Cigar smokers want a refillable butane torch lighter that lives on a table or in a bag. A soft flame goes out on a terrace, and a single thin jet has to be worked round the cigar's foot. Ours must light a foot 20 mm across evenly, in a breeze, with one hand and one movement. The flame must stop when the hand lets go. The user sets the flame without tools, and can secure the torch against lighting by accident. It sells as a gift at about €35, so the part in the hand must still look new after a year among keys.

We make lighters and smokers' accessories. We can mould, die cast, press, deep draw, turn, mill, form wire and tube, weld, polish, plate, lacquer and engrave. Our suppliers cover rubber, glass, ceramics, leather, springs, fasteners, electronics and ignition parts.

| Target | Limit |
|---|---|
| Volume | 200,000 a year |
| Height standing; length front to back | 135 mm; 75 mm at most |
| Grip, where the lower three fingers close round it | 27 to 33 mm across |
| Mass, empty | 125 g at most |
| Stability, empty | stands up to an 8° tilt in any direction |
| Fuel | at least 30 lights of 10 s, full flame, 20 °C |
| Pressure (ISO 9994, twice the fuel's at 55 °C) | 15 bar without leak |
| Force to light | 30 to 50 N, and child resistant to EN 13869 |
| When secured | no gas or spark under 60 N |
| Longest burn | 30 s, with touched surfaces under 50 °C |
| Refilling | from cans with a 2.5 to 3 mm spout |
| Factory cost | €6.50 |

The designer's answer:

**What the fuel and the hand ask for**

I start with the flame. One jet would have to be moved round a 20 mm foot, so I take four on a 7.4 mm circle. Each is fed through a 0.08 mm orifice. At 20 °C lighter gas, a blend of butanes and propane, stands at about 3 bar absolute, so the four pass at most 0.8 × 0.63 × 0.020 mm² × 0.3 MPa / 205 m/s = 15 mg/s. Thirty lights of 10 s then need 4.5 g.

Inside a 30 mm grip I can fit a tank 25 mm across and 56 mm tall. After the fittings it holds about 13 cm³, which at 85% full is 6.4 g. About half a gram lies below the fuel inlet, and the rest gives 39 lights.

**Where the igniter goes**

A piezo igniter needs no battery. The stock one is 6 mm square and 38 mm long, takes 20 N and gives 14 kV. I could stand it beside the tank inside a plain round grip. At the 33 mm limit that just fits, but its plunger is then some 40 mm below the thumb and needs a push rod and a guide. I put it in a pocket behind the head, directly under a thumb button. The pocket starts 62 mm up, above the lower three fingers. The nozzle rises at 15°, which takes the flame up and away from the hand.

The tank could itself be the grip, but bare plastic scratches among keys. A 0.6 mm stainless tube over a moulded tank takes the wear and costs little more than a saw cut, a notch and a finish. The black head is two moulded halves. Two short screws hold them above and the tube holds them below.

**Holding 15 bar**

Tank and lid are acetal, welded ultrasonically. The wall is 2 mm, so its hoop stress is 1.5 × 10.5 / 2 = 7.9 MPa. The lid sees 1.5 × π × 10.5² = 520 N over a weld 2 mm deep, or 3.9 MPa. The 3 mm floor, taken as a clamped disc, sees 0.75 × 1.5 × 9.5² / 3² = 11 MPa, and perhaps twice that at its bore, which I thicken to 5 mm. Acetal yields at about 65 MPa, so all of that is low for a short test. But it creeps under a lasting load, and the fuel's own 7.5 bar at 55 °C leaves up to 11 MPa at the bore, so a long hold at that heat is needed too.

**Setting a very small flow**

A needle valve is the obvious flame control. But 15 mg/s of liquid is only 26 mm³/s, and 2 bar drives it at about 26 m/s. On a 1.5 mm seat the gap would be about 0.2 micron, which no thumb can set. So I squeeze a disc of dense open-cell foam instead. A ribbed wheel at the foot turns a brass column, which screws a wick holder into the valve seat on a 0.5 mm pitch. Two lugs under the tank stop the wheel after 120°, so the 1 mm disc is pressed to between 0.68 and 0.52 mm. Thread and pressing faces are all brass and within 7 mm of each other, so growth of the plastic tank hardly touches the setting.

A porous wick in the column lifts the liquid. The can fills the tank through the same wheel and column: a funnel leads its spout into a 3.2 mm mouth, where it pushes a sprung stem in by 1.5 mm.

**Gas first, then the spark**

The column puts the valve on the grip's axis, while the button is 15.7 mm behind it. A small stainless lever joins them. A finger on the button presses the lever's tail, 6 mm from its pin, and a fork 3.4 mm on the other side lifts the valve stem.

The button travels 4 mm. The finger meets the lever after 1.65 mm. The plunger moves for the last 3.5 mm, and I expect it to trip at 80% of that, 3.3 mm down. I estimate that the rubber plug, which bulges out of its tight pocket, leaves its seat at about 2.85 mm, play included. On release the valve spring presses the plug down with about 9 N, against 1.5 × π × 1² = 4.7 N of gas at 15 bar and up to 3.5 N of seal drag. That leaves only 0.8 N at the test pressure, but about 3 N at the 7.5 bar that the fuel reaches at 55 °C, so by calculation the valve shuts when the hand lets go. If tests find the plug slow or leaking, the valve spring must be stiffer.

At the bottom the thumb holds 20 N of igniter and 8 N of button spring (1 N/mm, compressed 8 mm). The valve spring's 13 N and up to 3.5 N of seal drag add 16.4 × 3.4 / 6 = 9 N. That makes 37 N.

For the lock, a side knob slides an acetal bolt 3 mm back, between the button and a shelf in the head. The button can then sink only 0.3 mm, short of both the lever and the plunger.

**The hot end**

Gas runs through an FKM hose to an aluminium manifold with four brass nipples. Each carries a mesh filter and an orifice disc. Stainless mixing tubes stand on the nipples, because steel passes far less heat back than brass would, and brass jet heads sit on the tubes. An alumina cup surrounds the heads and carries the electrode, whose tip is 2.6 mm in front of one head. At 3 kV/mm that takes about 8 kV. The next shortest way, to the nozzle ring, is about 3.4 mm.

The shroud and ring round all this could be zinc, which plates well. They hold about 2.3 cm³ of metal, so zinc adds 9 g some 29 mm in front of the grip's axis and moves the centre of mass forward by about 2 mm. I estimate that the torch tips at 9.6° with aluminium and near 7° with zinc, so it is aluminium, buffed and chromed. The head halves behind it are glass-filled nylon, for the heat.

**Making 200,000 a year**

Shells, button, wheel, lock, tank and lid are moulded, with draft and nearly even walls. Shroud, ring and manifold are die cast, and only their seats and threads are machined. The fuel and valve fittings are turned from brass bar and tube, with press seats and stock drill sizes. The lever comes from a progressive die, the electrode from bent wire. I buy the igniter, ceramic, orifice discs, filters, wick, hose, O-rings, clip, pin and screws.

**Order of assembly**

The filler, column, wick and holder are built into the adjuster, which goes into the tank's floor from inside, where its collar keeps it. The lid is welded on and the valve screwed in, and the tank is leak tested. Lever and pin follow. The nipples are flow tested before they are pressed into the manifold. Tank, burner, igniter and button are laid in the right half, and the left half closes over them with its lock fitted. We then fill, set the flame and test while the head still opens. Last come the bonded sleeve and the wheel, pressed on to a 0.4 mm feeler.

**Check against the brief**

- Height and length: met, 120.6 mm of 135 and 66.6 mm of 75.
- Grip: met, 30 mm in a range of 27 to 33. Above 62 mm the pocket makes it 37 mm deep.
- Mass: about 110 g by estimate; to be weighed.
- Stability: 9.6° by estimate, forwards; to be tested.
- Fuel: 39 lights by calculation; to be tested.
- 15 bar: about 22 MPa at most, a third of yield; burst, creep and leak to be tested.
- Force: 37 N by calculation, before the button's own friction; to be tested. That is towards the low end, because the thumb must hold it through a burn. The child panel is to be tested.
- Secured: 0.3 mm of movement at nominal sizes. The bolt blocks one side of the button only, so 60 N is to be tested.
- Lighting a 20 mm foot in a breeze, 30 s burn, surface temperature, wear among keys: to be tested.
- Spout: met, a 3.2 mm mouth for 2.5 to 3 mm.
- Volume: the processes suit 200,000 a year.
- Cost: not costed. The sawn tube, moulded tank and head, stock igniter and missing push rod serve it; the many turned fittings work against it. Parts and assembly must be priced against the €6.50 before release.

The weakest spot is timing. At the spark the plug is only about 0.25 mm off its seat, and tolerances can take nearly all of that, so the trip point of the bought igniter must be measured first. The gas also has only 0.45 mm of button travel in which to fill the hose and reach the jets, and the time that takes must be worked out. If either falls short, the button's finger must be longer, to open the valve sooner. The foam's flow also rests on an assumed pore size and needs a flow bench. And the bonded sleeve means that the torch can't be repaired.

design.py (build123d, millimetres) builds the pieces and their assembly, and ends with product, the parts list, where each made piece names the folder of its shop programs. Part 1 of 2:

FILE: design.py
from functools import cache
from math import cos, radians, sin, tan

from build123d import *


UP = (Align.CENTER, Align.CENTER, Align.MIN)
CUT = Mode.SUBTRACT
DRAFT = 0.6
PLAY = 0.25  # between moulded pieces that slide
GRIP, WIDE_GRIP = 0.02, 0.04  # interference of the small and the large press fits
EDGE = 0.15  # chamfer at the ends of turned pieces

# Grip
GRIP_D, SLEEVE_WALL = 30, 0.6
SLEEVE_Z, COLLAR_Z, SPIGOT_Z = 7.3, 73.5, 61
WHEEL_GAP = 0.4  # the wheel is pressed on up to a feeler, and runs clear of the sleeve
WHEEL_H, WHEEL_WALL, WHEEL_TURN = SLEEVE_Z - WHEEL_GAP, 2, 60
FLUTES, FLUTE_W, FLUTE_TOP, FLUTE_DEPTH = 32, 1.2, 4.5, 0.4

# Head. NOZZLE is its front face: x to the left, y up, z along the flames.
TILT, NOSE_X, NOSE_Z = 15, -19.4, 105
NOZZLE = Plane((NOSE_X, 0, NOSE_Z), (0, -1, 0), (-cos(radians(TILT)), 0, sin(radians(TILT))))
WALL = 1.5
BARREL_R, BAND_R, BAND_W, LIP_W = 10.7, 10.9, 2, 1.6
BARREL_END, FACET_X, FACET_Y = 8.8, 2.7, 8.2
LEDGE_DROP, LEDGE_Z, LEDGE_R = 4.2, 92.8, 50  # the step along each side
POCKET_X, POCKET_Y, POCKET_Z, POCKET_R = 22, 8, 62, 4
CHANNEL_X, CHANNEL_Y = 20.5, 6.6  # the button's guide
SCREW_BACK, SCREW_Y, SCREW_D, SCREW_L = 7.5, 9.5, 1.6, 6
# Rows of the neck: height, reach to the front, half width
NECK = [(COLLAR_Z, 15, 15), (75, 15, 15), (76.5, 15, 15), (78, 14.8, 14.7), (79.5, 14.4, 14), (82, 13.9, 13), (84.5, 13.8, 12.5), (87, 14.1, 12.2),
        (89.3, 15.2, 12), (91.2, 17.3, 11.9), (93.2, 22, 11.8), (96, 31, 11.7), (102, 51, 11.5)]
NECK_ROOM = [(69.5, 12.9, 12.9), (73, 13, 13), (76.5, 13.1, 13.1), (79.5, 12.7, 12.2), (82, 12.3, 11.4), (85, 12.2, 10.8), (88, 12.7, 10.5),
             (91, 14.3, 10.3), (94, 18.5, 10.1), (97, 27, 10), (100, 37, 9.9)]
DOWELS, DOWEL_D = [(3.5, 107.3), (-11.7, 79), (16, 64.3)], 1.2

# Lock
WINDOW_X, WINDOW_Z, WINDOW_L, WINDOW_H, WINDOW_Y = 4.4, 88.2, 13.2, 4.7, 7.8
LOCK_TRAVEL = 3
KNOB_X, KNOB_L = WINDOW_X - LOCK_TRAVEL / 2, WINDOW_L - LOCK_TRAVEL - 2 * PLAY
KEY, TENON = (3.6, 2), (2.6, 1.4)  # the bolt's key in the slot, and its tenon in the knob
SHELF_Z, BOLT_T, TOOTH_X, NOTCH, ARM_ROOT, ARM_T = 84, 2.5, -3, 0.95, 5, 1.2

# Button and igniter
STROKE, IGNITER_STROKE = 4, 3.5  # the button rises clear of the plunger, so that the hammer always latches again
BUTTON_X, CAP_X, CAP_Y, CAP_TOP, CAP_Z = BARREL_END + 0.3, 21.7, 7.8, 105.3, 98
SKIRT_R, SKIRT_Z = 50, 97.3  # the arch under the cap
SPINE_Z, SPINE_T, FINGER_X = 102.3, 2.4, 9.2
IGNITER_X, IGNITER_Z, IGNITER_W, IGNITER_H, IGNITER_L, PLUNGER_D = 15.7, 66, 6, 24, 38, 4
CRADLE_RIBS, RIB_T = [(11.3, 68.5), (11.3, 71.3), (13.5, 77.3)], 1.2  # front end and height
PLUNGER_TOP = IGNITER_Z + IGNITER_L - IGNITER_STROKE

# Tank
TANK_Z, TANK_H, TANK_D, TANK_WALL, TANK_FLOOR = 9, 56, 25, 2, 3
LID_Z, LID_T, LID_D = TANK_Z + TANK_H, 3, 26.6
SHEAR, WELD_DEPTH = 0.25, 2  # the lid's shear joint: its bite into the tank's wall, which melts in the weld
STOP_IN, STOP_OUT, STOP_H, STOP_T = 7.6, 10, 3.2, 2  # two lugs under the floor stop two ribs of the wheel
FINE = 0.5  # pitch of the M4.5 and M8 threads
SEAL_BORE, SEAL_L, SEAL_LEAD = 10, 5, 0.8  # the floor's bore for the adjuster
WELL_D, WELL_LEAD, LID_THREAD_L = 6.5, 1.2, 11  # the lid's bore for the valve

# Round pieces, from the bottom up. A step is (diameter, length), or (diameter, length, upper diameter) for a cone.
# The shells' spigot, bonded in the sleeve, and its groove for the tank's lid
SLEEVE_BORE = GRIP_D - 2 * SLEEVE_WALL
SPIGOT = dict(lead=(SLEEVE_BORE - 0.6, 1.5, SLEEVE_BORE - 0.2), seat=(SLEEVE_BORE - 0.2, COLLAR_Z - SPIGOT_Z - 1))
TANK_SEAT = dict(mouth=(TANK_D + 0.4, LID_Z - SPIGOT_Z + 1.9), groove=(LID_D + 0.2, LID_T + 0.2), ledge=(TANK_D - 0.2, 2))
# Flame adjuster; its collar keeps it in the tank, and its mouth takes the 2.5 to 3 spout of a lighter gas can
ADJUSTER = dict(knurl=(9.4, 6.4), land=(SEAL_BORE - 0.1, 3), groove=(7.7, 2), lip=(SEAL_BORE - 0.1, 2.6), collar=(11.5, 1.2))
ADJUSTER_IN = dict(funnel=(5.5, 2, 3.2), mouth=(3.2, 2.8), guide=(2.5, 1.8), socket=(5.5, 8.6))
ADJUSTER_EDGE = 0.35
# The filler's stem slides in a seal that the column clamps; its port lies in the seal until the can pushes it through
FILLER = dict(tip=(1.9, 0.8, 2.4), shank=(2.4, 4.95), head=(3.4, 0.8), guide=(2.5, 6.75))
FILLER_IN = dict(inlet=(1, 5.6), solid=(0, 7.7))
FILLER_PORT, FILLER_TRAVEL = (0.7, 5.05), 1.5
SEAL_D, SEAL_HOLE, SEAL_T = 4.6, 2, 1.5  # it has room to spread in the socket, so that the stem slides freely
# The liquid enters the column and rises through the wick; the holder screws into the valve's seat and throttles the sponge there
COLUMN = dict(spigot=(5.5 + GRIP, 7.4), tube=(6, 26.7))
COLUMN_IN, COLUMN_PORT = dict(chamber=(3.9, 9.2), bore=(2, 20.1), socket=(3.1, 4.8)), (1.2, 8.4)
HOLDER = dict(spigot=(3.1 + GRIP, 4), land=(WELL_D - 0.1, 0.8), groove=(5, 1.3), lip=(WELL_D - 0.1, 0.8), relief=(3.7, 1.3), thread=(4.5, 3.9),
              lead=(4.5, 0.3, 3.9), anvil=(3.4, 1.8))
HOLDER_IN, HOLDER_PORT = dict(bore=(1.5, 13.5), web=(0, 0.7)), (0.8, 12.9)
WICK = dict(rod=(1.8, 19.5), flange=(3, 0.8))  # hangs by its flange under the holder
SPONGE_D, SPONGE_T, SPONGE_GAP = 4.1, 1, 0.6  # half solid as cut, so that its pores are nearly shut at the low stop
# Outlet valve. The stem slides in a greased O-ring that stands in the body over the spring's washer
SEAT = dict(cup=(WELL_D - 0.1, 6.9), groove=(5, 1.3), flange=(WELL_D - 0.1, 1.8), spigot=(5.2 + GRIP, 3), nose=(2, 0.5))
SEAT_IN = dict(thread=(4.5, 4.9), pocket=(4, 1.3), bore=(1, 7.3))
BODY = dict(skirt=(7, 6), thread=(8, 8.5), relief=(7.2, 1.2), head=(9.2, 2))
BODY_IN = dict(socket=(5.2, 3.5), chamber=(5.1, 9.6), lead=(3.95, 0.3, 3.6), gland=(3.6, 1.3), guide=(2.05, 3))
BODY_SLOT = (1.5, 0.9)  # for a forked driver
STEM = dict(foot=(3.3, 2.2), flange=(4.9, 0.6), boss=(3, 2), shank=(2, 11.1), groove=(1.5, 0.45), collar=(2, 0.8), spout=(1.6, 2.8), barb=(2, 1.2, 1.6))
STEM_IN, STEM_PORT = dict(pocket=(2.3, 1), bore=(1.1, 11.7), outlet=(0.8, 8.45)), (0.6, 1.65)
WASHER_T, CLIP_T = 0.3, 0.4
PLUG_D, PLUG_H, PLUG_SQUEEZE = 2.6, 1.5, 0.2
HOSE_D, HOSE_BORE, HOSE_BEND = 3.5, 1.4, 7
FERRULE = (3.7, 3.2, 2.2)  # outside, bore and length, as crimped behind each barb
# Gas lever, about its pin
PIVOT_X, PIVOT_Z, PIN_D, PIN_L, PIN_FIT, PIN_SEAT = 3.2, 79.6, 1.5, 14, 1.6, 1.45
LEVER_T, LEVER_W, LEVER_DROP, LEVER_TURN, EAR_R, EAR_ROUND = 0.6, 9.4, 2.6, 20, 1.9, 1.5
FORK, FORK_ROOT, FORK_W, TAIL = 3.4, 0.8, 2.2, 8.3
# Burner
JETS, JET_R, LEAD_ANGLE = 4, 3.7, 135
MANIFOLD_W, MANIFOLD_D, MANIFOLD_T, RIM_D, RIM_L, RECESS_D, RECESS_FLOOR = -2, 14.6, 3, 12.6, 3.7, 8, 0.5
LUG_W, LUG_IN, LUG_OUT = 5, 5.5, 8.4
# The cap is pressed in lightly: an O-ring seals it, and the screws' tips stand behind its flange
CAP = dict(barb=(1.6, 1.2, 2), spout=(1.6, 3), flange=(10, 0.8), band=(RECESS_D + GRIP / 2, 1.6), groove=(6.5, 1.3), lip=(RECESS_D - 0.2, 0.6))
CAP_IN = dict(bore=(0.9, 8.5))
# Filter and orifice disc lie in the nipple's pockets, and its rim is rolled down on the disc
SOCKET_D, FILTER_D, FILTER_T, DISC_D, ORIFICE_T, ORIFICE_D = 2.6, 1.4, 0.2, 1.9, 0.1, 0.08
NIPPLE, NIPPLE_EDGE = dict(root=(SOCKET_D + GRIP, 2.4), collar=(4, 2), tip=(2.8 + GRIP, 2.2), rim=(2.6, 0.6)), 0.1
NIPPLE_IN = dict(bore=(1, 6.65), filter=(FILTER_D, FILTER_T), disc=(DISC_D, ORIFICE_T), lip=(1.3, 0.25))
# The jet head stops on the mixer's neck, clear of the ceramic's floor
MIXER = dict(barrel=(4, 7.5), neck=(3.3, 1.7), knurl=(2.8 + GRIP, 2))
MIXER_IN, AIR_PORT = dict(socket=(2.8, 3), bore=(1.6, 8.2)), (1.6, 4.6)
JET, JET_IN, JET_PORT = dict(body=(4.6, 2.5), nose=(3.7, 1.5)), dict(socket=(2.8, 2.4), chamber=(2.7, 1), outlet=(1.2, 0.6)), (0.5, 3)
CERAMIC_D, CERAMIC_H, CERAMIC_FLOOR, CERAMIC_DECK = 15.4, 11.6, 1.5, 9
# The electrode's tip lies in a slot of the ceramic; its tail runs back through a tube into the head, where the lead is crimped on well clear of the burner
WIRE_D, WIRE_R, WIRE_BEND, WIRE_W, WIRE_TIP, WIRE_AIM, SPARK_GAP = 0.8, 6.2, 1.2, -18, 3.3, -140, 2.6
WIRE_TUBE, WIRE_TUBE_IN = (1.6, 0.9, 28), 3  # outside, bore and length; how far it enters the ceramic
SPLICE, SPLICE_IN = dict(body=(2.4, 8.5)), dict(lead=(1.2, 3.5), wire=(WIRE_D, 3.5), tube=(WIRE_TUBE[0], 1.5))
# Nozzle
SHROUD = dict(flange=(18.2, 1.5), neck=(17.2, LIP_W + 0.1), barrel=(19, 10.3), flare=(19.5, 1.7, 20), bead=(20, 1), knurl=(18.4 + WIDE_GRIP, 3.5))
SHROUD_IN = dict(bore=(14.8, 19.7, 16.2))
RING, RING_IN = dict(tube=(20.1, 10.5, 19.8)), dict(socket=(18.4, 4), bore=(17.6, 5.4, 17.2), lip=(14.4, 1.1))
RING_EDGE, BEAD_ROUND, BEAD_EDGE = 0.25, 12, 0.25
SLOT_L, SLOT_W, SLOT_PITCH, SLOT_AT = 7.9, 2.1, 3.7, 5.3
# Springs: wire, outside diameter, active coils, free length
BUTTON_SPRING, VALVE_SPRING, FILLER_SPRING = (0.55, 5.6, 7, 18.5), (0.55, 4.4, 5, 9), (0.45, 3.6, 7, 11.5)


def level(steps, name=None):
    """Height of the upper end of the named step, or of the last one."""
    names = list(steps)
    return sum(steps[n][1] for n in names[:names.index(name or names[-1]) + 1])


SLEEVE_L, NOTCH_L, NOTCH_HALF = COLLAR_Z - SLEEVE_Z, COLLAR_Z - POCKET_Z + PLAY, POCKET_Y + PLAY
# Where the pieces of the fuel train stand on each other
ADJUSTER_Z = 0.8
SEAL_Z = ADJUSTER_Z + level(ADJUSTER_IN, "guide")
COLUMN_Z = ADJUSTER_Z + level(ADJUSTER) - level(COLUMN, "spigot")
CHAMBER_TOP = COLUMN_Z + level(COLUMN_IN, "chamber")
FILLER_Z = CHAMBER_TOP - FILLER_TRAVEL - level(FILLER)
HOLDER_Z = COLUMN_Z + level(COLUMN) - level(HOLDER, "spigot")
SPONGE_TOP = HOLDER_Z + level(HOLDER) + SPONGE_GAP
SEAT_Z = SPONGE_TOP - level(SEAT_IN, "pocket")
BODY_Z = SEAT_Z + level(SEAT, "flange")
BOSS_TOP = BODY_Z + level(BODY, "relief")
WELL_Z = COLUMN_Z + level(COLUMN) - 0.7
WELL_L = BODY_Z - WELL_LEAD - WELL_Z
STEM_SHUT = SEAT_Z + level(SEAT) + PLUG_H - PLUG_SQUEEZE - level(STEM_IN, "pocket")
CLIP_Z = PIVOT_Z + FORK * sin(radians(LEVER_TURN)) - LEVER_DROP * cos(radians(LEVER_TURN))
STEM_Z = CLIP_Z + CLIP_T - level(STEM, "groove")
LIFT = STEM_Z - STEM_SHUT
HOSE_Z = STEM_Z + level(STEM, "collar") + 0.2
FINGER_Z = PIVOT_Z - LEVER_DROP / cos(radians(LEVER_TURN)) - (FINGER_X - PIVOT_X) * tan(radians(LEVER_TURN))
BUTTON_SPRING_L = PLUNGER_TOP - IGNITER_Z - IGNITER_H
WASHER_Z = BODY_Z + level(BODY_IN, "chamber") - WASHER_T
VALVE_SPRING_L = WASHER_Z - STEM_Z - level(STEM, "flange")
FILLER_SPRING_L = CHAMBER_TOP - FILLER_Z - level(FILLER, "head")
# and those of the burner, along the nozzle
CAP_W = MANIFOLD_W - RIM_L - level(CAP, "flange")
HOSE_W = CAP_W + level(CAP, "spout") - 0.3
NIPPLE_W = MANIFOLD_W + MANIFOLD_T - level(NIPPLE, "root")
FILTER_W = NIPPLE_W + level(NIPPLE_IN, "bore")
MIXER_W = NIPPLE_W + level(NIPPLE, "collar")
CERAMIC_W = MIXER_W + level(MIXER, "barrel")
JET_W = MIXER_W + level(MIXER, "neck")
WIRE_L = JET_W + level(JET) + SPARK_GAP + WIRE_D / 2 - WIRE_W
SPLICE_W = WIRE_W - level(SPLICE_IN, "lead")
SHROUD_W = -level(SHROUD, "neck")


def trace(steps, edge=0):
    """The (diameter, height) corners of a row of steps, with both ends chamfered."""
    points, z = [], 0
    for d, length, *upper in steps.values():
        points += [p for p in ((d, z), (*(upper or [d]), z + length)) if p not in points]
        z += length
    (first, _), (last, _) = points[0], points[-1]
    return [(first - 2 * edge, 0), (first, edge), *points[1:-1], (last, z - edge), (last - 2 * edge, z)] if edge else points


def round_piece(outside, inside=None, *ports, edge=EDGE):
    """A piece of revolution about z, with cross holes (diameter, height) along y."""
    inside = inside or dict(solid=(0, level(outside)))
    with BuildPart() as piece:
        with BuildSketch(Plane.XZ):
            Polygon(*[(d / 2, z) for d, z in trace(outside, edge) + trace(inside)[::-1]], align=None)
        revolve(axis=Axis.Z)
        for d, z in ports:
            with Locations((0, 0, z)):
                Cylinder(d / 2, GRIP_D, rotation=(90, 0, 0), mode=CUT)
    return piece.part


def prism(plane, corners, depth, taper=0):
    """A drafted extrusion of corners (u, v), or (u, v, radius) where one is round."""
    with BuildPart() as piece:
        with BuildSketch(plane) as outline:
            Polygon(*[c[:2] for c in corners], align=None)
            for u, v, radius in (c for c in corners if len(c) == 3):
                fillet(outline.vertices().sort_by_distance((u, v, 0))[0], radius)
        extrude(amount=depth, dir=plane.z_dir)
        if taper:
            draft(piece.faces() - piece.faces().filter_by(plane), plane, taper)
    return piece.part


def rib(x0, x1, z0, z1, tip=0):
    """A rib of the left shell that thickens from its tip, so far from the parting, toward the wall."""
    return prism(Plane.XZ.offset(tip), [(x0, z0), (x1, z0), (x1, z1), (x0, z1)], GRIP_D / 2, -DRAFT)


def nose(forward, up):
    """The (x, z) of a point that is measured from the nozzle's root."""
    point = NOZZLE.from_local_coords((0, up, forward))
    return point.X, point.Z


def neck(rows, rear):
    """The left half of the neck and a little more: two quarter ellipses a section, lofted at even steps along the rows."""
    course = Edge.make_spline([Vector(row) for row in rows])
    turns = [radians(a) for a in range(-15, 196, 15)]
    with BuildPart() as piece:
        for z, front, half in (course @ (n / 24) for n in range(25)):
            with BuildSketch(Plane.XY.offset(z)):
                with BuildLine():
                    side = Edge.make_spline([Vector((rear if cos(t) > 0 else front) * cos(t), -half * sin(t)) for t in turns], parameters=turns)
                    add([side, Edge.make_line(side @ 1, side @ 0)])
                make_face()
        loft()
    return piece.part


def below_ledge(inset):
    """All that lies under the step and behind the front face, by so much."""
    x, z = nose(0, -LEDGE_DROP - inset)
    knee = (x + (z - LEDGE_Z + inset) / tan(radians(TILT)), LEDGE_Z - inset, LEDGE_R + inset)
    return prism(Plane.XZ, [nose(-inset, -50), (30, 50), (30, LEDGE_Z - inset), knee, nose(-inset, -LEDGE_DROP - inset)], GRIP_D, DRAFT)


def barrel_plan(inset):
    """The barrel seen from above: its rear face and the facet beside it."""
    end, facet = BARREL_END - inset, FACET_X - inset / 2
    return prism(Plane.XY.offset(80), [(-30, 0), (-30, -12), (facet - 3, inset - 12), (facet, inset - BARREL_R), (end - 0.1, inset - FACET_Y), (end, 0)], 40)


def pocket(front, rear, half, bottom, radius):
    """The left half of the igniter's pocket."""
    top = LEDGE_Z + 1
    with BuildPart() as piece:
        add(prism(Plane.XZ, [(front, bottom), (rear, bottom, radius + 0.5), (rear, top), (front, top)], half, DRAFT))
        side = piece.faces().sort_by(Axis.Y)[0]
        fillet([e for e in side.edges() if e.center().X > front + 1 and e.center().Z < top - 1], radius)
    return piece.part


@cache
def shell_skin():
    """The outside of the left shell, without the lock's window."""
    with BuildPart() as piece:
        add(neck(NECK, GRIP_D / 2))
        add(pocket(BARREL_END, POCKET_X, POCKET_Y, POCKET_Z, POCKET_R))
        add(below_ledge(0), mode=Mode.INTERSECT)
        top = [e for e in piece.edges() if e.center().Z > LEDGE_Z - 0.3 and e.center().Y < -1]
        fillet([e for e in top if e.geom_type != GeomType.LINE or e.center().Y < 0.5 - POCKET_Y], 0.5)
        with BuildPart() as barrel:
            with BuildSketch(Plane(NOZZLE.origin, NOZZLE.y_dir, (0, 1, 0))):
                Polygon((0, -1), (BAND_R - 1.6, -1), (BAND_R, 0.6), (BAND_R, BAND_W), (BARREL_R - 0.15, BAND_W + 0.1), (BARREL_R, BAND_W + 0.4), (BARREL_R, 35), (0, 35), align=None)
            revolve(axis=Axis(NOZZLE.origin, NOZZLE.z_dir))
            add(barrel_plan(0), mode=Mode.INTERSECT)
        add(prism(Plane.XZ.offset(-1), [nose(0, -20), nose(0, 20), nose(9, 20), nose(9, -20)], 16, -2 * DRAFT), mode=CUT)
        with Locations((0, 0, SPIGOT_Z)):
            add(round_piece(SPIGOT, edge=0))
        split(bisect_by=Plane.XZ)
        with BuildSketch(Plane.XZ.offset(SCREW_Y)), Locations(nose(-SCREW_BACK, 0)):
            Circle(1.7)
        extrude(amount=3, taper=-2, mode=CUT)
    return piece.part


@cache
def shell_room():
    """The room in the left shell, run out through its openings, with the ribs that both shells have."""
    with BuildPart() as piece:
        add(neck(NECK_ROOM, GRIP_D / 2 - 1.8))
        add(below_ledge(LIP_W), mode=Mode.INTERSECT)
        with BuildPart():
            with Locations(NOZZLE.offset(-35)):
                add(round_piece(dict(bore=(2 * (BARREL_R - WALL), 35 - LIP_W), lip=(SHROUD["neck"][0] + 0.2, 4)), edge=0))
            add(prism(NOZZLE.offset(-LIP_W), [(0, 0), (7.8, 0), (7.6, -6.2), (0, -6.3)], -30))
            add(barrel_plan(WALL), mode=Mode.INTERSECT)
        with Locations((0, 0, SPIGOT_Z - 2)):
            add(round_piece(TANK_SEAT, edge=0))
        split(bisect_by=Plane.XZ)
        add(pocket(BARREL_END - 0.25, CHANNEL_X, CHANNEL_Y, POCKET_Z + 1.7, POCKET_R - 1.7))
        add(prism(Plane.XZ, [(6.5, 88), (10, 88), (10, SPINE_Z + STROKE), (6.5, SPINE_Z + STROKE)], SPINE_T / 2 + PLAY))
        # Key for the lid's flat, pad and cradle of the igniter, keeper of the lever's pin
        add([rib(-15, -TANK_D / 2 - 0.15, LID_Z - 1, LID_Z + LID_T + 1), rib(IGNITER_X - 0.8, IGNITER_X + 0.8, POCKET_Z, IGNITER_Z),
             *[rib(x, POCKET_X, z, z + RIB_T) for x, z in CRADLE_RIBS], rib(PIVOT_X - 0.5, PIVOT_X + 0.5, PIVOT_Z - 1.2, PIVOT_Z + 1.2, PIN_L / 2 + 0.5)], mode=CUT)
        with BuildSketch(Plane.XZ), Locations((IGNITER_X, 74)):
            Rectangle(IGNITER_W + 0.2, 12)
        extrude(amount=IGNITER_W / 2 + 0.1)
        # Bosses of the dowels and the screw
        with BuildSketch(Plane.XZ), Locations(*DOWELS):
            Circle(DOWEL_D / 2 + 1)
        extrude(amount=12, taper=-DRAFT, mode=CUT)
        with BuildSketch(Plane.XZ.offset(LUG_OUT - 0.05)), Locations(nose(-SCREW_BACK, 0)):
            Circle(2.6)
        extrude(amount=3, mode=CUT)
        with BuildSketch(Plane.XZ), Locations(nose(-SCREW_BACK, 0)):
            Circle(0.9)
        extrude(amount=SCREW_Y)
    return piece.part


def left_skin():
    with BuildPart() as piece:
        add(shell_skin())
        with BuildSketch(Plane.XZ.offset(WINDOW_Y)), Locations((WINDOW_X, WINDOW_Z)):
            RectangleRounded(WINDOW_L, WINDOW_H, 0.9)
        extrude(amount=6, taper=-DRAFT, mode=CUT)
    return piece.part

def left_room():
    # With the back of the window, the bolt's shelf, its gusset and slot, and the dowels' holes
    front = WINDOW_X - WINDOW_L / 2 - WALL
    notches = [(x + side * NOTCH, SHELF_Z - NOTCH * (side == 0)) for x in (TOOTH_X + LOCK_TRAVEL, TOOTH_X) for side in (1, 0, -1)]
    with BuildPart() as piece:
        add(shell_room())
        add(prism(Plane.XZ.offset(CHANNEL_Y), [(front, SHELF_Z - 1), (13, SHELF_Z - 1), (13, 95), (1, 95), (1, 91.6), (front, 91.6)], 8, -DRAFT), mode=CUT)
        add(prism(Plane.XZ.offset(CHANNEL_Y - BOLT_T - 0.2), [(front - 1, SHELF_Z - WALL), (12.2, SHELF_Z - WALL), (12.2, SHELF_Z), *notches, (front - 1, SHELF_Z)], 10, -DRAFT), mode=CUT)
        add(rib(9.9, 9.9 + RIB_T, SHELF_Z - 5.5, SHELF_Z - 1, CHANNEL_Y - BOLT_T - 0.2), mode=CUT)
        with BuildSketch(Plane.XZ), Locations((WINDOW_X, WINDOW_Z)):
            Rectangle(KEY[0] + LOCK_TRAVEL, KEY[1] + PLAY)
        extrude(amount=WINDOW_Y)
        with BuildSketch(Plane.XZ), Locations(*DOWELS):
            Circle(DOWEL_D / 2 + 0.05)
        extrude(amount=3)
    return piece.part


def dowels():
    with BuildPart() as piece:
        with BuildSketch(Plane.XZ), Locations(*DOWELS):
            Circle(DOWEL_D / 2)
        extrude(amount=2)
        chamfer(piece.edges().group_by(Axis.Y)[0], 0.2)
    return piece.part


def make_left_shell():
    with BuildPart() as piece:
        add(left_skin())
        add(left_room(), mode=CUT)
    return piece.part


def make_right_shell():
    with BuildPart() as piece:
        add(mirror(shell_skin(), Plane.XZ, mode=Mode.PRIVATE))
        add(mirror(shell_room(), Plane.XZ, mode=Mode.PRIVATE), mode=CUT)
        add(dowels())
    return piece.part


def make_button():
    """A crowned cap on a hollow shank; origin on the grip's axis at the floor, as for the shells."""
    def plan(front, rear, half, radius):
        return [(front, -half, 0.5), (rear, -half, radius), (rear, half, radius), (front, half, 0.5)]

    def crown(inset):
        r = BARREL_R - inset
        top = Plane((BUTTON_X, 0, CAP_TOP), NOZZLE.x_dir, NOZZLE.z_dir).offset(-25)
        return prism(top, [(-r - 0.1, -40), (r + 0.1, -40), (r + 0.1, -inset, r), (-r - 0.1, -inset, r)], 40)

    base, rear, half = Plane.XY.offset(CAP_Z), CHANNEL_X - PLAY, CHANNEL_Y - PLAY
    socket_rear, bottom = IGNITER_X + IGNITER_W / 2 + PLAY, SHELF_Z - STROKE
    with BuildPart() as piece:
        add(prism(base, plan(BUTTON_X, CAP_X, CAP_Y, POCKET_R), 10, 2))
        add(crown(0), mode=Mode.INTERSECT)
        fillet(piece.faces().sort_by(Axis.Z)[-1].edges(), 0.3)
        with BuildPart() as skirt:
            add(prism(base.reverse(), plan(BUTTON_X, CAP_X, CAP_Y, POCKET_R), 3, DRAFT))
            with Locations((CAP_X - 2, 0, SKIRT_Z - SKIRT_R)):
                Cylinder(SKIRT_R, 20, rotation=(90, 0, 0), mode=CUT)
            chamfer(skirt.faces().filter_by(GeomType.CYLINDER).edges(), 0.3)
        add(prism(base.reverse(), plan(BUTTON_X, rear, half, 2.5), CAP_Z - bottom, DRAFT))
        with BuildPart(mode=CUT):  # socket
            add(prism(Plane.XY.offset(bottom), plan(BUTTON_X + 1.3, socket_rear, half - 1.3, 1.4), 25, DRAFT))
            add(crown(1.8), mode=Mode.INTERSECT)
            with Locations((IGNITER_X, 0, PLUNGER_TOP)):
                Cylinder(3.4, 5, align=UP, mode=CUT)
        # The lock's bolt slides under this step
        add(prism(Plane.XZ.offset(-8), [(8, 78), (12.6, 78), (12.5, SHELF_Z + 0.3), (8, SHELF_Z + 0.3)], 16), mode=CUT)
        add(prism(base, [(7.2, -SPINE_T / 2), (10, -SPINE_T / 2), (10, SPINE_T / 2), (7.2, SPINE_T / 2)], SPINE_Z - CAP_Z, 1))
        with BuildPart() as finger:  # presses the gas lever
            add(prism(Plane.XZ.offset(-SPINE_T / 2), [(9.5, CAP_TOP - 1.8), (12.4, CAP_TOP - 1.8), (12.1, FINGER_Z), (FINGER_X, FINGER_Z), (8.6, CAP_Z + 1)], SPINE_T))
            draft(finger.faces().filter_by(Plane.XZ), Plane.XY.offset(CAP_TOP).reverse(), DRAFT)
    return piece.part


def make_knob():
    """A thumb piece with a double ridge; origin on its back, z outward."""
    end, h = KNOB_L / 2, WINDOW_H - 2 * PLAY
    with BuildPart() as piece:
        add(prism(Plane.XY, [(-end, -h / 2, 0.7), (end, -h / 2, 0.7), (end, h / 2, 0.7), (-end, h / 2, 0.7)], 6, DRAFT))
        top = [(-6, 3.5), (-4.2, 4.4, 1.2), (-1.8, 4.4, 1.5), (-0.8, 5.5, 0.6), (0, 5.3, 0.5), (0.8, 5.5, 0.6), (2.2, 3.6, 1.5), (6, 2.3), (6, 7), (-6, 7)]
        add(prism(Plane.XZ.offset(-3), top, 6), mode=CUT)
        Box(*TENON, 3, align=UP, mode=CUT)
        with Locations((-3.1, 0)):
            Box(1.4, 1.8, 2.8, align=UP, mode=CUT)  # cored
    return piece.part


def make_bolt():
    # Nose, key and detent arm; origin at the root of the key, z outward
    tooth, root, end, floor = TOOTH_X - KNOB_X, ARM_ROOT - KNOB_X, BARREL_END - KNOB_X, SHELF_Z + 0.05 - WINDOW_Z
    arm, flank = floor + 0.55, NOTCH + 0.55
    outline = [(root + 0.5, floor), (end, floor, 0.3), (end, floor + STROKE, 0.4), (2.9, floor + STROKE), (2.9, 1.8, 0.5), (-2.8, 1.8, 0.5),
               (-2.8, arm + ARM_T + 1), (root, arm + ARM_T + 1, 0.4), (root, arm + ARM_T, 0.4), (tooth - flank, arm + ARM_T), (tooth - flank, arm),
               (tooth, floor - NOTCH, 0.5), (tooth + flank, arm), (root, arm, 0.3)]
    with BuildPart() as piece:
        add(prism(Plane.XY, outline, -BOLT_T))
        Box(*KEY, WINDOW_Y - CHANNEL_Y + 0.2, align=UP)
        with Locations(piece.faces().sort_by(Axis.Z)[-1]):
            Box(TENON[0] + 2 * WIDE_GRIP, TENON[1] + 2 * WIDE_GRIP, 2.5, align=UP)
    return piece.part


def make_sleeve():
    bottom, half = SLEEVE_L - NOTCH_L, NOTCH_HALF
    with BuildPart() as piece:
        with BuildSketch():
            Circle(GRIP_D / 2)
            Circle(GRIP_D / 2 - SLEEVE_WALL, mode=CUT)
        extrude(amount=SLEEVE_L)
        add(prism(Plane.YZ, [(-half, bottom, POCKET_R), (half, bottom, POCKET_R), (half, 80), (-half, 80)], GRIP_D), mode=CUT)
    return piece.part


def make_wheel():
    hub_d, hub_h, bore = 13, 6.5, ADJUSTER["knurl"][0] - 0.1
    inside = GRIP_D / 2 - WHEEL_WALL
    with BuildPart() as piece:
        with BuildSketch(Plane.XZ) as section:
            Polygon((bore / 2 - 0.03, 0), (GRIP_D / 2 - 0.15, 0), (GRIP_D / 2, WHEEL_H), (SLEEVE_BORE / 2 - PLAY, WHEEL_H), (SLEEVE_BORE / 2 - PLAY - 0.05, WHEEL_H + 3), (inside + 0.05, WHEEL_H + 3),
                    (inside - 0.1, WHEEL_WALL), (hub_d / 2 + 0.1, WHEEL_WALL), (hub_d / 2, hub_h), (bore / 2 + 0.03, hub_h), align=None)
            fillet(section.vertices().filter_by_position(Axis.Y, WHEEL_WALL - 0.1, WHEEL_WALL + 0.1), 0.6)
            fillet(section.vertices().sort_by_distance((GRIP_D / 2, 0, 0))[0], 0.7)
        revolve(axis=Axis.Z)
        with BuildSketch(Plane.XY.offset(TANK_Z - 0.8).reverse()), PolarLocations(9.6, 2):  # stop ribs
            Rectangle(7.8, STOP_T)
        extrude(amount=TANK_Z - 2.3, taper=-DRAFT)
        with BuildPart(mode=Mode.PRIVATE) as flute:
            with Locations((GRIP_D / 2 + FLUTE_W / 2 - FLUTE_DEPTH - 0.2, 0, -1)):
                Cylinder(FLUTE_W / 2, FLUTE_TOP + 1, align=UP, rotation=(0, 2, 0))
            fillet(flute.edges().filter_by(GeomType.CIRCLE).sort_by(Axis.Z)[-1], 0.5)
        with PolarLocations(0, FLUTES):
            add(flute.part, mode=CUT)
    return piece.part


def make_tank():
    # A bore for the adjuster's O-ring, and two lugs that stop the wheel
    top, foot, bore = TANK_D / 2, TANK_D / 2 - 1, SEAL_BORE / 2
    with BuildPart() as piece:
        with BuildSketch(Plane.XZ) as section:
            Polygon((bore, 0), (foot, 0), (top, TANK_H), (top - TANK_WALL, TANK_H), (foot - TANK_WALL, TANK_FLOOR), (bore + 2, TANK_FLOOR), (bore + 1.9, SEAL_L),
                    (bore + 0.45, SEAL_L), (bore, SEAL_L - SEAL_LEAD), align=None)
            fillet(section.vertices().group_by(Axis.Y)[1], 1)
            fillet(section.vertices().sort_by_distance((foot, 0, 0))[0], 1.2)
        revolve(axis=Axis.Z)
        with BuildSketch(Plane.XY.reverse()):
            Circle(STOP_OUT)
            Circle(STOP_IN, mode=CUT)
            Rectangle(STOP_IN + 1, GRIP_D, mode=Mode.INTERSECT)
            for side in (1, -1):
                Rectangle(GRIP_D, STOP_T, rotation=side * WHEEL_TURN, mode=CUT)
        extrude(amount=STOP_H, taper=DRAFT)
    return piece.part


def make_lid(drilled=True):
    # M8 x 0.5, wide enough to pass the seat's O-ring, over the well; posts for the lever; origin on the weld
    top, foot, bore, thread = BOSS_TOP - LID_Z, WELL_Z - LID_Z, TANK_D / 2 - TANK_WALL, BODY["thread"][0] / 2
    post, core = LEVER_W / 2 + 0.2, thread - FINE / 2
    with BuildPart() as piece:
        with BuildSketch(Plane.XZ) as section:
            Polygon((WELL_D / 2, foot + 0.7), (WELL_D / 2 + 0.35, foot), (5.2, foot), (5.6, 0), (bore - 1.8, 0), (bore - 1.7, -WELD_DEPTH - 1.6),
                    (bore - 0.1, -WELD_DEPTH - 1.6), (bore - 0.05, -WELD_DEPTH - 0.3), (bore + SHEAR, -WELD_DEPTH), (bore + SHEAR, 0), (LID_D / 2, 0), (LID_D / 2, LID_T),
                    (6.3, LID_T), (6.2, top), (thread, top), (thread, top - LID_THREAD_L), (core, top - LID_THREAD_L),
                    (core - 0.05, foot + WELL_L + WELL_LEAD), (WELL_D / 2, foot + WELL_L), align=None)
            fillet(section.vertices().filter_by_position(Axis.Y, -0.1, LID_T + 0.1).filter_by_position(Axis.X, 5, bore - 1), 0.8)
        revolve(axis=Axis.Z)
        Box(TANK_D, GRIP_D, 2 * TANK_H, mode=Mode.INTERSECT)
        with BuildSketch(Plane.XY.offset(PIVOT_Z + EAR_R - LID_Z).reverse()), Locations((PIVOT_X, post + 1.1), (PIVOT_X, -post - 1.1)):
            Rectangle(2.5 * PIN_D + 0.5, 2)
        extrude(amount=PIVOT_Z + EAR_R - LID_Z - LID_T + 0.5, taper=-DRAFT)
        if drilled:
            with Locations((PIVOT_X, 0, PIVOT_Z - LID_Z)):
                Cylinder(PIN_SEAT / 2, GRIP_D, rotation=(90, 0, 0), mode=CUT)
    return piece.part


def make_lever():
    # A web with a fork, and two ears bent up; origin on its pin
    half, under = LEVER_W / 2, -LEVER_DROP - LEVER_T
    web, slot = half - 2 * LEVER_T, FORK_W / 2
    with BuildPart() as piece:
        add(prism(Plane.YZ.offset(-EAR_R), [(-half, EAR_R), (-half, under, 2 * LEVER_T), (half, under, 2 * LEVER_T), (half, EAR_R), (half - LEVER_T, EAR_R),
                                            (half - LEVER_T, -LEVER_DROP, LEVER_T), (LEVER_T - half, -LEVER_DROP, LEVER_T), (LEVER_T - half, EAR_R)], 2 * EAR_R))
        fillet(piece.edges().filter_by(Axis.Y).group_by(Axis.Z)[-1], EAR_ROUND)
        add(prism(Plane.XY.offset(under), [(-FORK, -web, 0.5), (TAIL, -web, 0.5), (TAIL, web, 0.5), (-FORK, web, 0.5)], LEVER_T))
        add(prism(Plane.XY.offset(under), [(-FORK, -slot), (-FORK_ROOT, -slot, 0.8), (-FORK_ROOT, slot, 0.8), (-FORK, slot)], LEVER_T), mode=CUT)
        Cylinder(PIN_FIT / 2, GRIP_D, rotation=(90, 0, 0), mode=CUT)
    return piece.part


def make_shroud():
    with BuildPart() as piece:
        add(round_piece(SHROUD, SHROUD_IN))
        for step, radius in (("flare", BEAD_ROUND), ("barrel", BEAD_EDGE)):  # the bead is rounded over
            fillet(piece.edges().filter_by_position(Axis.Z, level(SHROUD, step) - 0.1, level(SHROUD, step) + 0.1).sort_by(SortBy.LENGTH)[-1], radius)
        for side in (Plane.YZ, Plane.ZY):
            with BuildSketch(side.offset(5)), Locations([side.to_local_coords((0, n * SLOT_PITCH, SLOT_AT - SHROUD_W)) for n in (-1, 0, 1)]):
                SlotOverall(SLOT_L, SLOT_W, rotation=90 * (side == Plane.YZ))
            extrude(amount=6, taper=-2, mode=CUT)
        barrel = piece.faces().filter_by(GeomType.CYLINDER).sort_by(SortBy.AREA)[-1]
        fillet([edge for slot in barrel.inner_wires() for edge in slot.edges()], 0.3)
        Box(GRIP_D, LUG_W + 0.3, 2 * level(SHROUD, "flange"), mode=CUT)  # notches for the manifold's lugs
    return piece.part


def make_ring():
    return round_piece(RING, RING_IN, edge=RING_EDGE)


def make_manifold(machined=True):
    # A disc, a rim for the cap and two lugs for the screws; origin behind the disc
    reach, middle, depth = SCREW_BACK + MANIFOLD_W, (LUG_IN + LUG_OUT) / 2, RECESS_FLOOR + RIM_L
    with BuildPart() as piece:
        with BuildSketch():
            Circle(MANIFOLD_D / 2)
        extrude(amount=MANIFOLD_T, taper=1)
        with BuildSketch(Plane.XY.reverse()):
            Circle(RIM_D / 2)
        extrude(amount=RIM_L, taper=1)
        with BuildSketch(Plane.XY.reverse()), Locations((middle, 0), (-middle, 0)):
            Rectangle(LUG_OUT - LUG_IN, LUG_W)
        extrude(amount=reach + LUG_W / 2, taper=0.8)
        fillet(piece.edges().filter_by(Axis.X).group_by(Axis.Z)[0], 1.8)
        with BuildSketch(), PolarLocations(WIRE_R + 1, 1, LEAD_ANGLE):  # notch for the electrode's tube
            SlotCenterToCenter(2, WIRE_TUBE[0] + 0.3)
        extrude(amount=RIM_L, both=True, taper=-1, mode=CUT)
        with Locations((0, 0, -RIM_L)):
            Cone(RECESS_D / 2 + 0.25, RECESS_D / 2 - 0.75, 1.7, align=UP, mode=CUT)  # lead-in for the O-ring
        with BuildSketch(Plane.XY.offset(RECESS_FLOOR).reverse()):
            Circle(RECESS_D / 2 - 0.45 * (not machined))
        extrude(amount=depth, taper=0 if machined else -3, mode=CUT)
        if not machined:
            fillet(piece.faces().filter_by(Plane.XY).sort_by_distance((0, 0, RECESS_FLOOR))[0].edges(), 0.5)
        else:
            with PolarLocations(JET_R, JETS):
                Cylinder(SOCKET_D / 2, MANIFOLD_T, align=UP, mode=CUT)
            with Locations((0, 0, -reach)):
                Cylinder(SCREW_D / 2, GRIP_D, rotation=(0, 90, 0), mode=CUT)  # M1.6
    return piece.part


def make_adjuster():
    return round_piece(ADJUSTER, ADJUSTER_IN, edge=ADJUSTER_EDGE)


def make_filler_stem():
    return round_piece(FILLER, FILLER_IN, FILLER_PORT)


def make_column():
    return round_piece(COLUMN, COLUMN_IN, COLUMN_PORT)


def make_wick_holder():
    return round_piece(HOLDER, HOLDER_IN, HOLDER_PORT)


def make_valve_seat():
    return round_piece(SEAT, SEAT_IN)


def make_valve_body():
    with BuildPart() as piece:
        add(round_piece(BODY, BODY_IN))
        with Locations((0, 0, level(BODY) - BODY_SLOT[1])):
            Box(GRIP_D, *BODY_SLOT, align=UP, mode=CUT)
    return piece.part


def make_valve_stem():
    return round_piece(STEM, STEM_IN, STEM_PORT)


def make_inlet_cap():
    return round_piece(CAP, CAP_IN)


def make_nipple():
    return round_piece(NIPPLE, NIPPLE_IN, edge=NIPPLE_EDGE)


def make_mixing_tube():
    return round_piece(MIXER, MIXER_IN, AIR_PORT)


def make_jet_head():
    with BuildPart() as piece:
        add(round_piece(JET, JET_IN, JET_PORT))
        with Locations((0, 0, JET_PORT[1])):
            Cylinder(JET_PORT[0] / 2, GRIP_D, rotation=(0, 90, 0), mode=CUT)
    return piece.part


def tube(outer, bore, length):
    with BuildPart() as piece:
        Cylinder(outer / 2, length, align=UP)
        if bore:
            Cylinder(bore / 2, length, align=UP, mode=CUT)
    return piece.part


def make_plug():
    return tube(PLUG_D, 0, PLUG_H)


def make_filler_seal():
    return tube(SEAL_D, SEAL_HOLE, SEAL_T)


def make_sponge():
    return tube(SPONGE_D, 0, SPONGE_T)


def make_spring(sizes, length):
    wire, outer, _, _ = sizes
    return tube(outer, outer - 2 * wire, length)


def make_electrode():
    with BuildPart() as piece:
        with BuildLine() as path:
            FilletPolyline((0, 0, 0), (0, 0, WIRE_L), (WIRE_TIP, 0, WIRE_L), radius=WIRE_BEND)
        with BuildSketch():
            Circle(WIRE_D / 2)
        sweep(path=path.wire())
    return piece.part


# Bought parts
def make_hose():
    start = Vector(0, 0, HOSE_Z)
    with BuildPart() as piece:
        with BuildLine() as path:
            FilletPolyline(start, (0, 0, NOSE_Z + NOSE_X * tan(radians(TILT))), NOZZLE.from_local_coords((0, 0, HOSE_W)), radius=HOSE_BEND)
        with BuildSketch(Plane(start)):
            Circle(HOSE_D / 2)
            Circle(HOSE_BORE / 2, mode=CUT)
        sweep(path=path.wire())
    return piece.part

def make_insulator():
    bed, half = WIRE_W + WIRE_L - WIRE_D / 2 - CERAMIC_W, WIRE_D / 2 + 0.05
    with BuildPart() as piece:
        Cylinder(CERAMIC_D / 2, CERAMIC_DECK, align=UP)
        with Locations((0, 0, CERAMIC_FLOOR)):  # one pocket of four lobes
            Cylinder(JET_R, CERAMIC_H, align=UP, mode=CUT)
            with PolarLocations(JET_R, JETS):
                Cylinder(2.7, CERAMIC_H, align=UP, mode=CUT)
                Cylinder(MIXER["neck"][0] / 2 + 0.1, CERAMIC_H, mode=CUT)
        with PolarLocations(WIRE_R, 1, LEAD_ANGLE):
            Cylinder(half, CERAMIC_H, align=UP, mode=CUT)
            Cylinder(WIRE_TUBE[0] / 2 + 0.05, WIRE_TUBE_IN, align=UP, mode=CUT)
            slot = [(0, bed - 2), (WIRE_D / 2, bed - 2), (WIRE_D / 2, bed, WIRE_BEND - WIRE_D / 2), (WIRE_TIP, bed), (WIRE_TIP, CERAMIC_H), (0, CERAMIC_H)]
            add(prism(Plane.XZ.rotated((0, 0, WIRE_AIM)).offset(-half), slot, 2 * half), mode=CUT)
        with Locations((0, 0, CERAMIC_DECK)):
            add(tube(CERAMIC_D, CERAMIC_D - 2, CERAMIC_H - CERAMIC_DECK))
    return piece.part


def make_filter():
    with BuildPart() as piece:
        Cylinder(FILTER_D / 2, FILTER_T, align=UP)
        with GridLocations(0.3, 0.3, 3, 3):  # the mesh
            Box(0.2, 0.2, 1, mode=CUT)
    return piece.part


def make_clip():
    with BuildPart() as piece:
        add(tube(4, STEM["groove"][0], CLIP_T))
        add(prism(Plane.XY, [(0, -0.65), (2, -0.65), (2, 0.65), (0, 0.65)], CLIP_T), mode=CUT)
    return piece.part


def make_igniter():
    with BuildPart() as piece:
        Box(IGNITER_W, IGNITER_W, IGNITER_H, align=UP)
        with Locations((0, 0, IGNITER_H - 2 * STROKE)):
            Cylinder(PLUNGER_D / 2 + 0.05, IGNITER_H, align=UP, mode=CUT)
    return piece.part


def make_o_ring(bore, cord):
    with BuildPart() as piece:
        Torus((bore + cord) / 2, cord / 2)
    return piece.part


def make_screw():
    with BuildPart() as piece:
        Cylinder(1.6, 1.3, align=UP)
        fillet(piece.edges().sort_by(Axis.Z)[-1], 0.75)
        with Locations((0, 0, -SCREW_L)):
            Cylinder(SCREW_D / 2, SCREW_L, align=UP)
        for turn in (20, 110):
            add(prism(Plane.XZ.rotated((0, 0, turn)).offset(-0.22), [(-1.1, 1.4), (-0.3, 0.3), (0.3, 0.3), (1.1, 1.4)], 0.44), mode=CUT)
    return piece.part


if __name__ == "__main__":
    def at(z):
        return Pos(0, 0, z)

    def along(w):
        return NOZZLE.offset(w).location

    def jets(w, piece):
        return [along(w) * place * Rot(0, 0, 90) * piece for place in PolarLocations(JET_R, JETS)]

    def in_groove(z, steps):
        return at(z + level(steps, "groove") - steps["groove"][1] / 2)

    def by_wire(w):
        return along(w) * Rot(0, 0, LEAD_ANGLE) * Pos(WIRE_R, 0, 0)

    screw = make_screw()
    assembly = Compound(children=[
        make_right_shell(),  # Right shell-1
        make_left_shell(),  # Left shell-1
        *[along(-SCREW_BACK) * Rot(0, 90 * side, 0) * at(SCREW_Y) * screw for side in (1, -1)],  # Screw
        at(SLEEVE_Z) * make_sleeve(),  # Sleeve-1
        make_wheel(),  # Flame wheel-1
        make_button(),  # Button-1
        Pos(KNOB_X, -WINDOW_Y - 0.1, WINDOW_Z) * Rot(90, 0, 0) * make_knob(),  # Lock knob-1
        Pos(KNOB_X, 0.1 - CHANNEL_Y, WINDOW_Z) * Rot(90, 0, 0) * make_bolt(),  # Lock bolt-1
        Pos(IGNITER_X, 0, IGNITER_Z) * make_igniter(),  # Igniter-1
        Pos(IGNITER_X, 0, IGNITER_Z + IGNITER_H - 2 * STROKE) * tube(PLUNGER_D, 0, BUTTON_SPRING_L + 2 * STROKE),  # Igniter plunger-1
        Pos(IGNITER_X, 0, IGNITER_Z + IGNITER_H) * make_spring(BUTTON_SPRING, BUTTON_SPRING_L),  # Button spring-1
        at(TANK_Z) * make_tank(),  # Tank-1
        at(LID_Z) * make_lid(),  # Tank lid-1
        at(ADJUSTER_Z) * make_adjuster(),  # Adjuster-1
        in_groove(ADJUSTER_Z, ADJUSTER) * make_o_ring(7.5, 1.5),  # Adjuster O-ring-1
        at(FILLER_Z) * make_filler_stem(),  # Filler stem-1
        at(SEAL_Z) * make_filler_seal(),  # Filler seal-1
        at(CHAMBER_TOP - FILLER_SPRING_L) * make_spring(FILLER_SPRING, FILLER_SPRING_L),  # Filler spring-1
        at(COLUMN_Z) * make_column(),  # Column-1
        at(HOLDER_Z) * make_wick_holder(),  # Wick holder-1
        in_groove(HOLDER_Z, HOLDER) * make_o_ring(5, 1),  # Holder O-ring-1
        at(HOLDER_Z - level(WICK)) * round_piece(WICK, edge=0),  # Wick-1
        at(SPONGE_TOP - SPONGE_T) * make_sponge(),  # Sponge disc-1
        at(SEAT_Z) * make_valve_seat(),  # Valve seat-1
        in_groove(SEAT_Z, SEAT) * make_o_ring(5, 1),  # Seat O-ring-1
        at(BODY_Z) * make_valve_body(),  # Valve body-1
        at(STEM_Z) * make_valve_stem(),  # Valve stem-1
        at(STEM_Z + level(STEM_IN, "pocket") - PLUG_H) * make_plug(),  # Valve plug-1
        at(BODY_Z + level(BODY_IN, "gland") - 0.7) * make_o_ring(1.9, 1),  # Stem O-ring-1
        at(WASHER_Z) * tube(5, 2.2, WASHER_T),  # Gland washer-1
        at(CLIP_Z) * make_clip(),  # Stem clip-1
        at(STEM_Z + level(STEM, "flange")) * make_spring(VALVE_SPRING, VALVE_SPRING_L),  # Valve spring-1
        Pos(PIVOT_X, 0, PIVOT_Z) * Rot(0, LEVER_TURN, 0) * make_lever(),  # Gas lever-1
        Pos(PIVOT_X, PIN_L / 2, PIVOT_Z) * Rot(90, 0, 0) * tube(PIN_D, 0, PIN_L),  # Lever pin-1
        make_hose(),  # Hose-1
        *[place * tube(*FERRULE) for place in (at(HOSE_Z + 0.1), along(HOSE_W - 0.1 - FERRULE[2]))],  # Ferrule
        along(MANIFOLD_W) * make_manifold(),  # Manifold-1
        along(CAP_W) * make_inlet_cap(),  # Inlet cap-1
        along(CAP_W) * in_groove(0, CAP) * make_o_ring(6.5, 1),  # Cap O-ring-1
        *jets(NIPPLE_W, make_nipple()),  # Nipple
        *jets(FILTER_W, make_filter()),  # Filter
        *jets(FILTER_W + FILTER_T, tube(DISC_D, ORIFICE_D, ORIFICE_T)),  # Orifice disc
        *jets(MIXER_W, make_mixing_tube()),  # Mixing tube
        *jets(JET_W, make_jet_head()),  # Jet head
        along(CERAMIC_W) * make_insulator(),  # Insulator-1
        by_wire(WIRE_W) * Rot(0, 0, WIRE_AIM) * make_electrode(),  # Electrode-1
        by_wire(CERAMIC_W + WIRE_TUBE_IN - WIRE_TUBE[2]) * tube(*WIRE_TUBE),  # Electrode tube-1
        by_wire(SPLICE_W) * round_piece(SPLICE, SPLICE_IN),  # Lead splice-1
        along(SHROUD_W) * make_shroud(),  # Shroud-1
        along(SHROUD_W + level(SHROUD, "bead")) * make_ring(),  # Nozzle ring-1
    ])

    def made(name, material, finish):
        return {name: {"folder": name.lower().replace(" ", "_"), "material": material, "finish": finish}}

    def each(name):
        return [f"{name}-{n + 1}" for n in range(JETS)]

    def put(names, way=(0, 0, 1), travel=30):
        return {"put": [names] if isinstance(names, str) else names, "from": way, "travel": travel}

    BLACK, DOWN, LEFT, RIGHT = "#232324 plastic", (0, 0, -1), (0, -1, 0), (0, 1, 0)
    FRONT, BACK = tuple(NOZZLE.z_dir), tuple(-NOZZLE.z_dir)
    product = {
        "name": "Four-jet butane torch lighter",
        "yearly": 200000,
        "pieces": {
            **made("Right shell", "PA6-GF30", BLACK), **made("Left shell", "PA6-GF30", BLACK),  # they hold the hot nozzle
            **made("Button", "ABS", BLACK), **made("Flame wheel", "ABS", BLACK), **made("Lock knob", "acetal (POM)", BLACK), **made("Lock bolt", "acetal (POM)", BLACK),
            **made("Tank", "acetal (POM)", "white plastic"), **made("Tank lid", "acetal (POM)", "white plastic"),
            **made("Sleeve", "stainless steel 304", "#857a6b nickel"), **made("Gas lever", "stainless steel 304", "stainless steel"),
            **made("Electrode", "stainless steel 304", "stainless steel"),
            **made("Shroud", "aluminium A380", "chrome"), **made("Nozzle ring", "aluminium A380", "chrome"),  # light, so that the torch stands
            **made("Manifold", "aluminium A380", "aluminium"),  # impregnated, and the nipples are pressed in with gas sealant
            "Nipple": {"folder": "nipple", "material": "brass CW617N", "finish": "brass", "set": True},
            **made("Mixing tube", "stainless steel 303", "stainless steel"),  # keeps the jets' heat from the manifold
            **{k: v for name in ("Adjuster", "Filler stem", "Column", "Wick holder", "Valve seat", "Valve body", "Valve stem", "Inlet cap", "Jet head")
               for k, v in made(name, "brass C360", "brass").items()},
            **{k: v for name in ("Button spring", "Valve spring", "Filler spring") for k, v in made(name, "spring steel", "steel").items()},
            **made("Valve plug", "rubber NBR", "black rubber"), **made("Filler seal", "rubber NBR", "black rubber"),
            **made("Sponge disc", "foam", "white foam"),  # open-celled micro-cellular polyurethane of 580 kg/m3
            "Screw": {"bought": f"ISO7045 M{SCREW_D}x{SCREW_L}", "finish": "blackened steel"},  # with a locking patch
            "Lever pin": {"bought": f"ISO2338 {PIN_D}x{PIN_L}"},
            "Adjuster O-ring": {"bought": "ORING 7.5x1.5", "material": "rubber NBR"},
            "Holder O-ring": {"bought": "ORING 5x1", "material": "rubber NBR"},
            "Seat O-ring": {"bought": "ORING 5x1", "material": "rubber NBR"},
            "Stem O-ring": {"bought": "ORING 1.9x1", "material": "rubber NBR"},
            "Cap O-ring": {"bought": "FKM O-ring 6.5 x 1", "material": "rubber FKM", "finish": "black rubber"},
            "Gland washer": {"bought": "ISO7089 M2"},
            "Stem clip": {"bought": "DIN6799 1.5"},
            "Igniter": {"bought": "piezo igniter 6 x 6 x 38, 14 kV, 20 N, two leads", "material": "PA6", "finish": "black plastic", "grams": 2.5},
            "Igniter plunger": {"bought": "piezo igniter 6 x 6 x 38, 14 kV, 20 N, two leads", "material": "PA6", "finish": "black plastic", "grams": 0.5},
            "Hose": {"bought": f"gas hose {HOSE_D} x {HOSE_BORE}", "material": "rubber FKM", "finish": "black rubber", "tube": HOSE_D},
            "Ferrule": {"bought": f"brass crimp ferrule for {HOSE_D} hose", "material": "brass C260", "finish": "brass"},
            "Electrode tube": {"bought": "PTFE tube 1.6 x 0.9", "material": "PTFE", "finish": "white plastic"},
            "Lead splice": {"bought": "insulated butt crimp splice 0.5 mm2", "material": "copper", "finish": "black plastic"},
            "Wick": {"bought": "porous lighter wick 1.8 x 19.5, flanged", "material": "HDPE", "finish": "white plastic"},
            "Filter": {"bought": f"stainless mesh filter disc {FILTER_D}", "material": "stainless steel 304", "finish": "stainless steel"},
            "Orifice disc": {"bought": f"laser-drilled orifice disc {DISC_D} x {ORIFICE_T}, bore {ORIFICE_D}", "material": "phosphor bronze", "finish": "bronze"},
            "Insulator": {"bought": f"alumina burner cup {CERAMIC_D} x {CERAMIC_H}, four jets", "material": "ceramic", "finish": "white ceramic", "grams": 3.6},  # fired to order
        },
        "bodies": {
            "frame": ["Right shell-1"],
            "button": ["Button-1", "Igniter plunger-1"],  # the plunger stays behind for the last 0.5 of the rise
            "lever": ["Gas lever-1"],
            "stem": ["Valve stem-1", "Valve plug-1", "Stem clip-1"],
            "lock": ["Lock bolt-1", "Lock knob-1"],
            "wheel": ["Flame wheel-1", "Adjuster-1", "Adjuster O-ring-1", "Column-1", "Wick holder-1", "Holder O-ring-1", "Wick-1", "Filler seal-1"],
            "filler": ["Filler stem-1"],
        },
        "joins": [
            ["Tank lid-1", "Tank-1", "weld"], ["Lock knob-1", "Lock bolt-1", "weld"],  # ultrasonic
            ["Sleeve-1", "Right shell-1", "glue"], ["Sleeve-1", "Left shell-1", "glue"],
            *[[name, "Insulator-1", "glue"] for name in ("Electrode-1", *each("Mixing tube"))],  # ceramic cement, good to 1000 C
            ["Hose-1", "Inlet cap-1", "press"],  # its other end is crimped on the stem's barb alike, and flexes with the lift
            ["Ferrule-1", "Hose-1", "crimp"], ["Ferrule-2", "Hose-1", "crimp"], ["Lead splice-1", "Electrode-1", "crimp"],
            ["Lever pin-1", "Tank lid-1", "press"], ["Stem clip-1", "Valve stem-1", "snap"],
            *[[*pair, "stake"] for pair in zip(each("Nipple"), each("Orifice disc"))],
            ["Flame wheel-1", "Adjuster-1", "press"], ["Column-1", "Adjuster-1", "press"],
            ["Wick holder-1", "Column-1", "press"], ["Valve seat-1", "Valve body-1", "press"],
            ["Valve plug-1", "Valve stem-1", "press"], ["Inlet cap-1", "Manifold-1", "press"], ["Nozzle ring-1", "Shroud-1", "press"],
            *[[nipple, "Manifold-1", "press"] for nipple in each("Nipple")],
            *[[*pair, "press"] for pair in (*zip(each("Mixing tube"), each("Nipple")), *zip(each("Jet head"), each("Mixing tube")))],
        ],
        "joints": [
            {"name": "release", "type": "slide", "on": "frame", "moves": "button", "at": (IGNITER_X, 0, LEDGE_Z), "axis": (0, 0, 1), "range": [0, STROKE], "holds_by": "hand"},
            {"name": "rock", "type": "hinge", "on": "frame", "moves": "lever", "at": (PIVOT_X, 0, PIVOT_Z), "axis": RIGHT, "range": [-LEVER_TURN, 0]},
            {"name": "valve", "type": "slide", "on": "frame", "moves": "stem", "at": (0, 0, BOSS_TOP), "axis": (0, 0, 1), "range": [-LIFT, 0]},
            {"name": "lock", "type": "slide", "on": "frame", "moves": "lock", "at": (KNOB_X, -CHANNEL_Y, WINDOW_Z), "axis": (1, 0, 0), "range": [0, LOCK_TRAVEL],
             "after": {"release": STROKE}, "holds_by": ["Lock bolt-1", "Left shell-1"]},
            {"name": "flame", "type": "screw", "on": "frame", "moves": "wheel", "at": (0, 0, TANK_Z), "axis": (0, 0, 1), "pitch": FINE, "range": [-WHEEL_TURN, WHEEL_TURN],
             "holds_by": ["Adjuster O-ring-1", "Tank-1"]},
            {"name": "fill", "type": "slide", "on": "wheel", "moves": "filler", "at": (0, 0, FILLER_Z + 3), "axis": (0, 0, 1), "range": [0, FILLER_TRAVEL]},
        ],
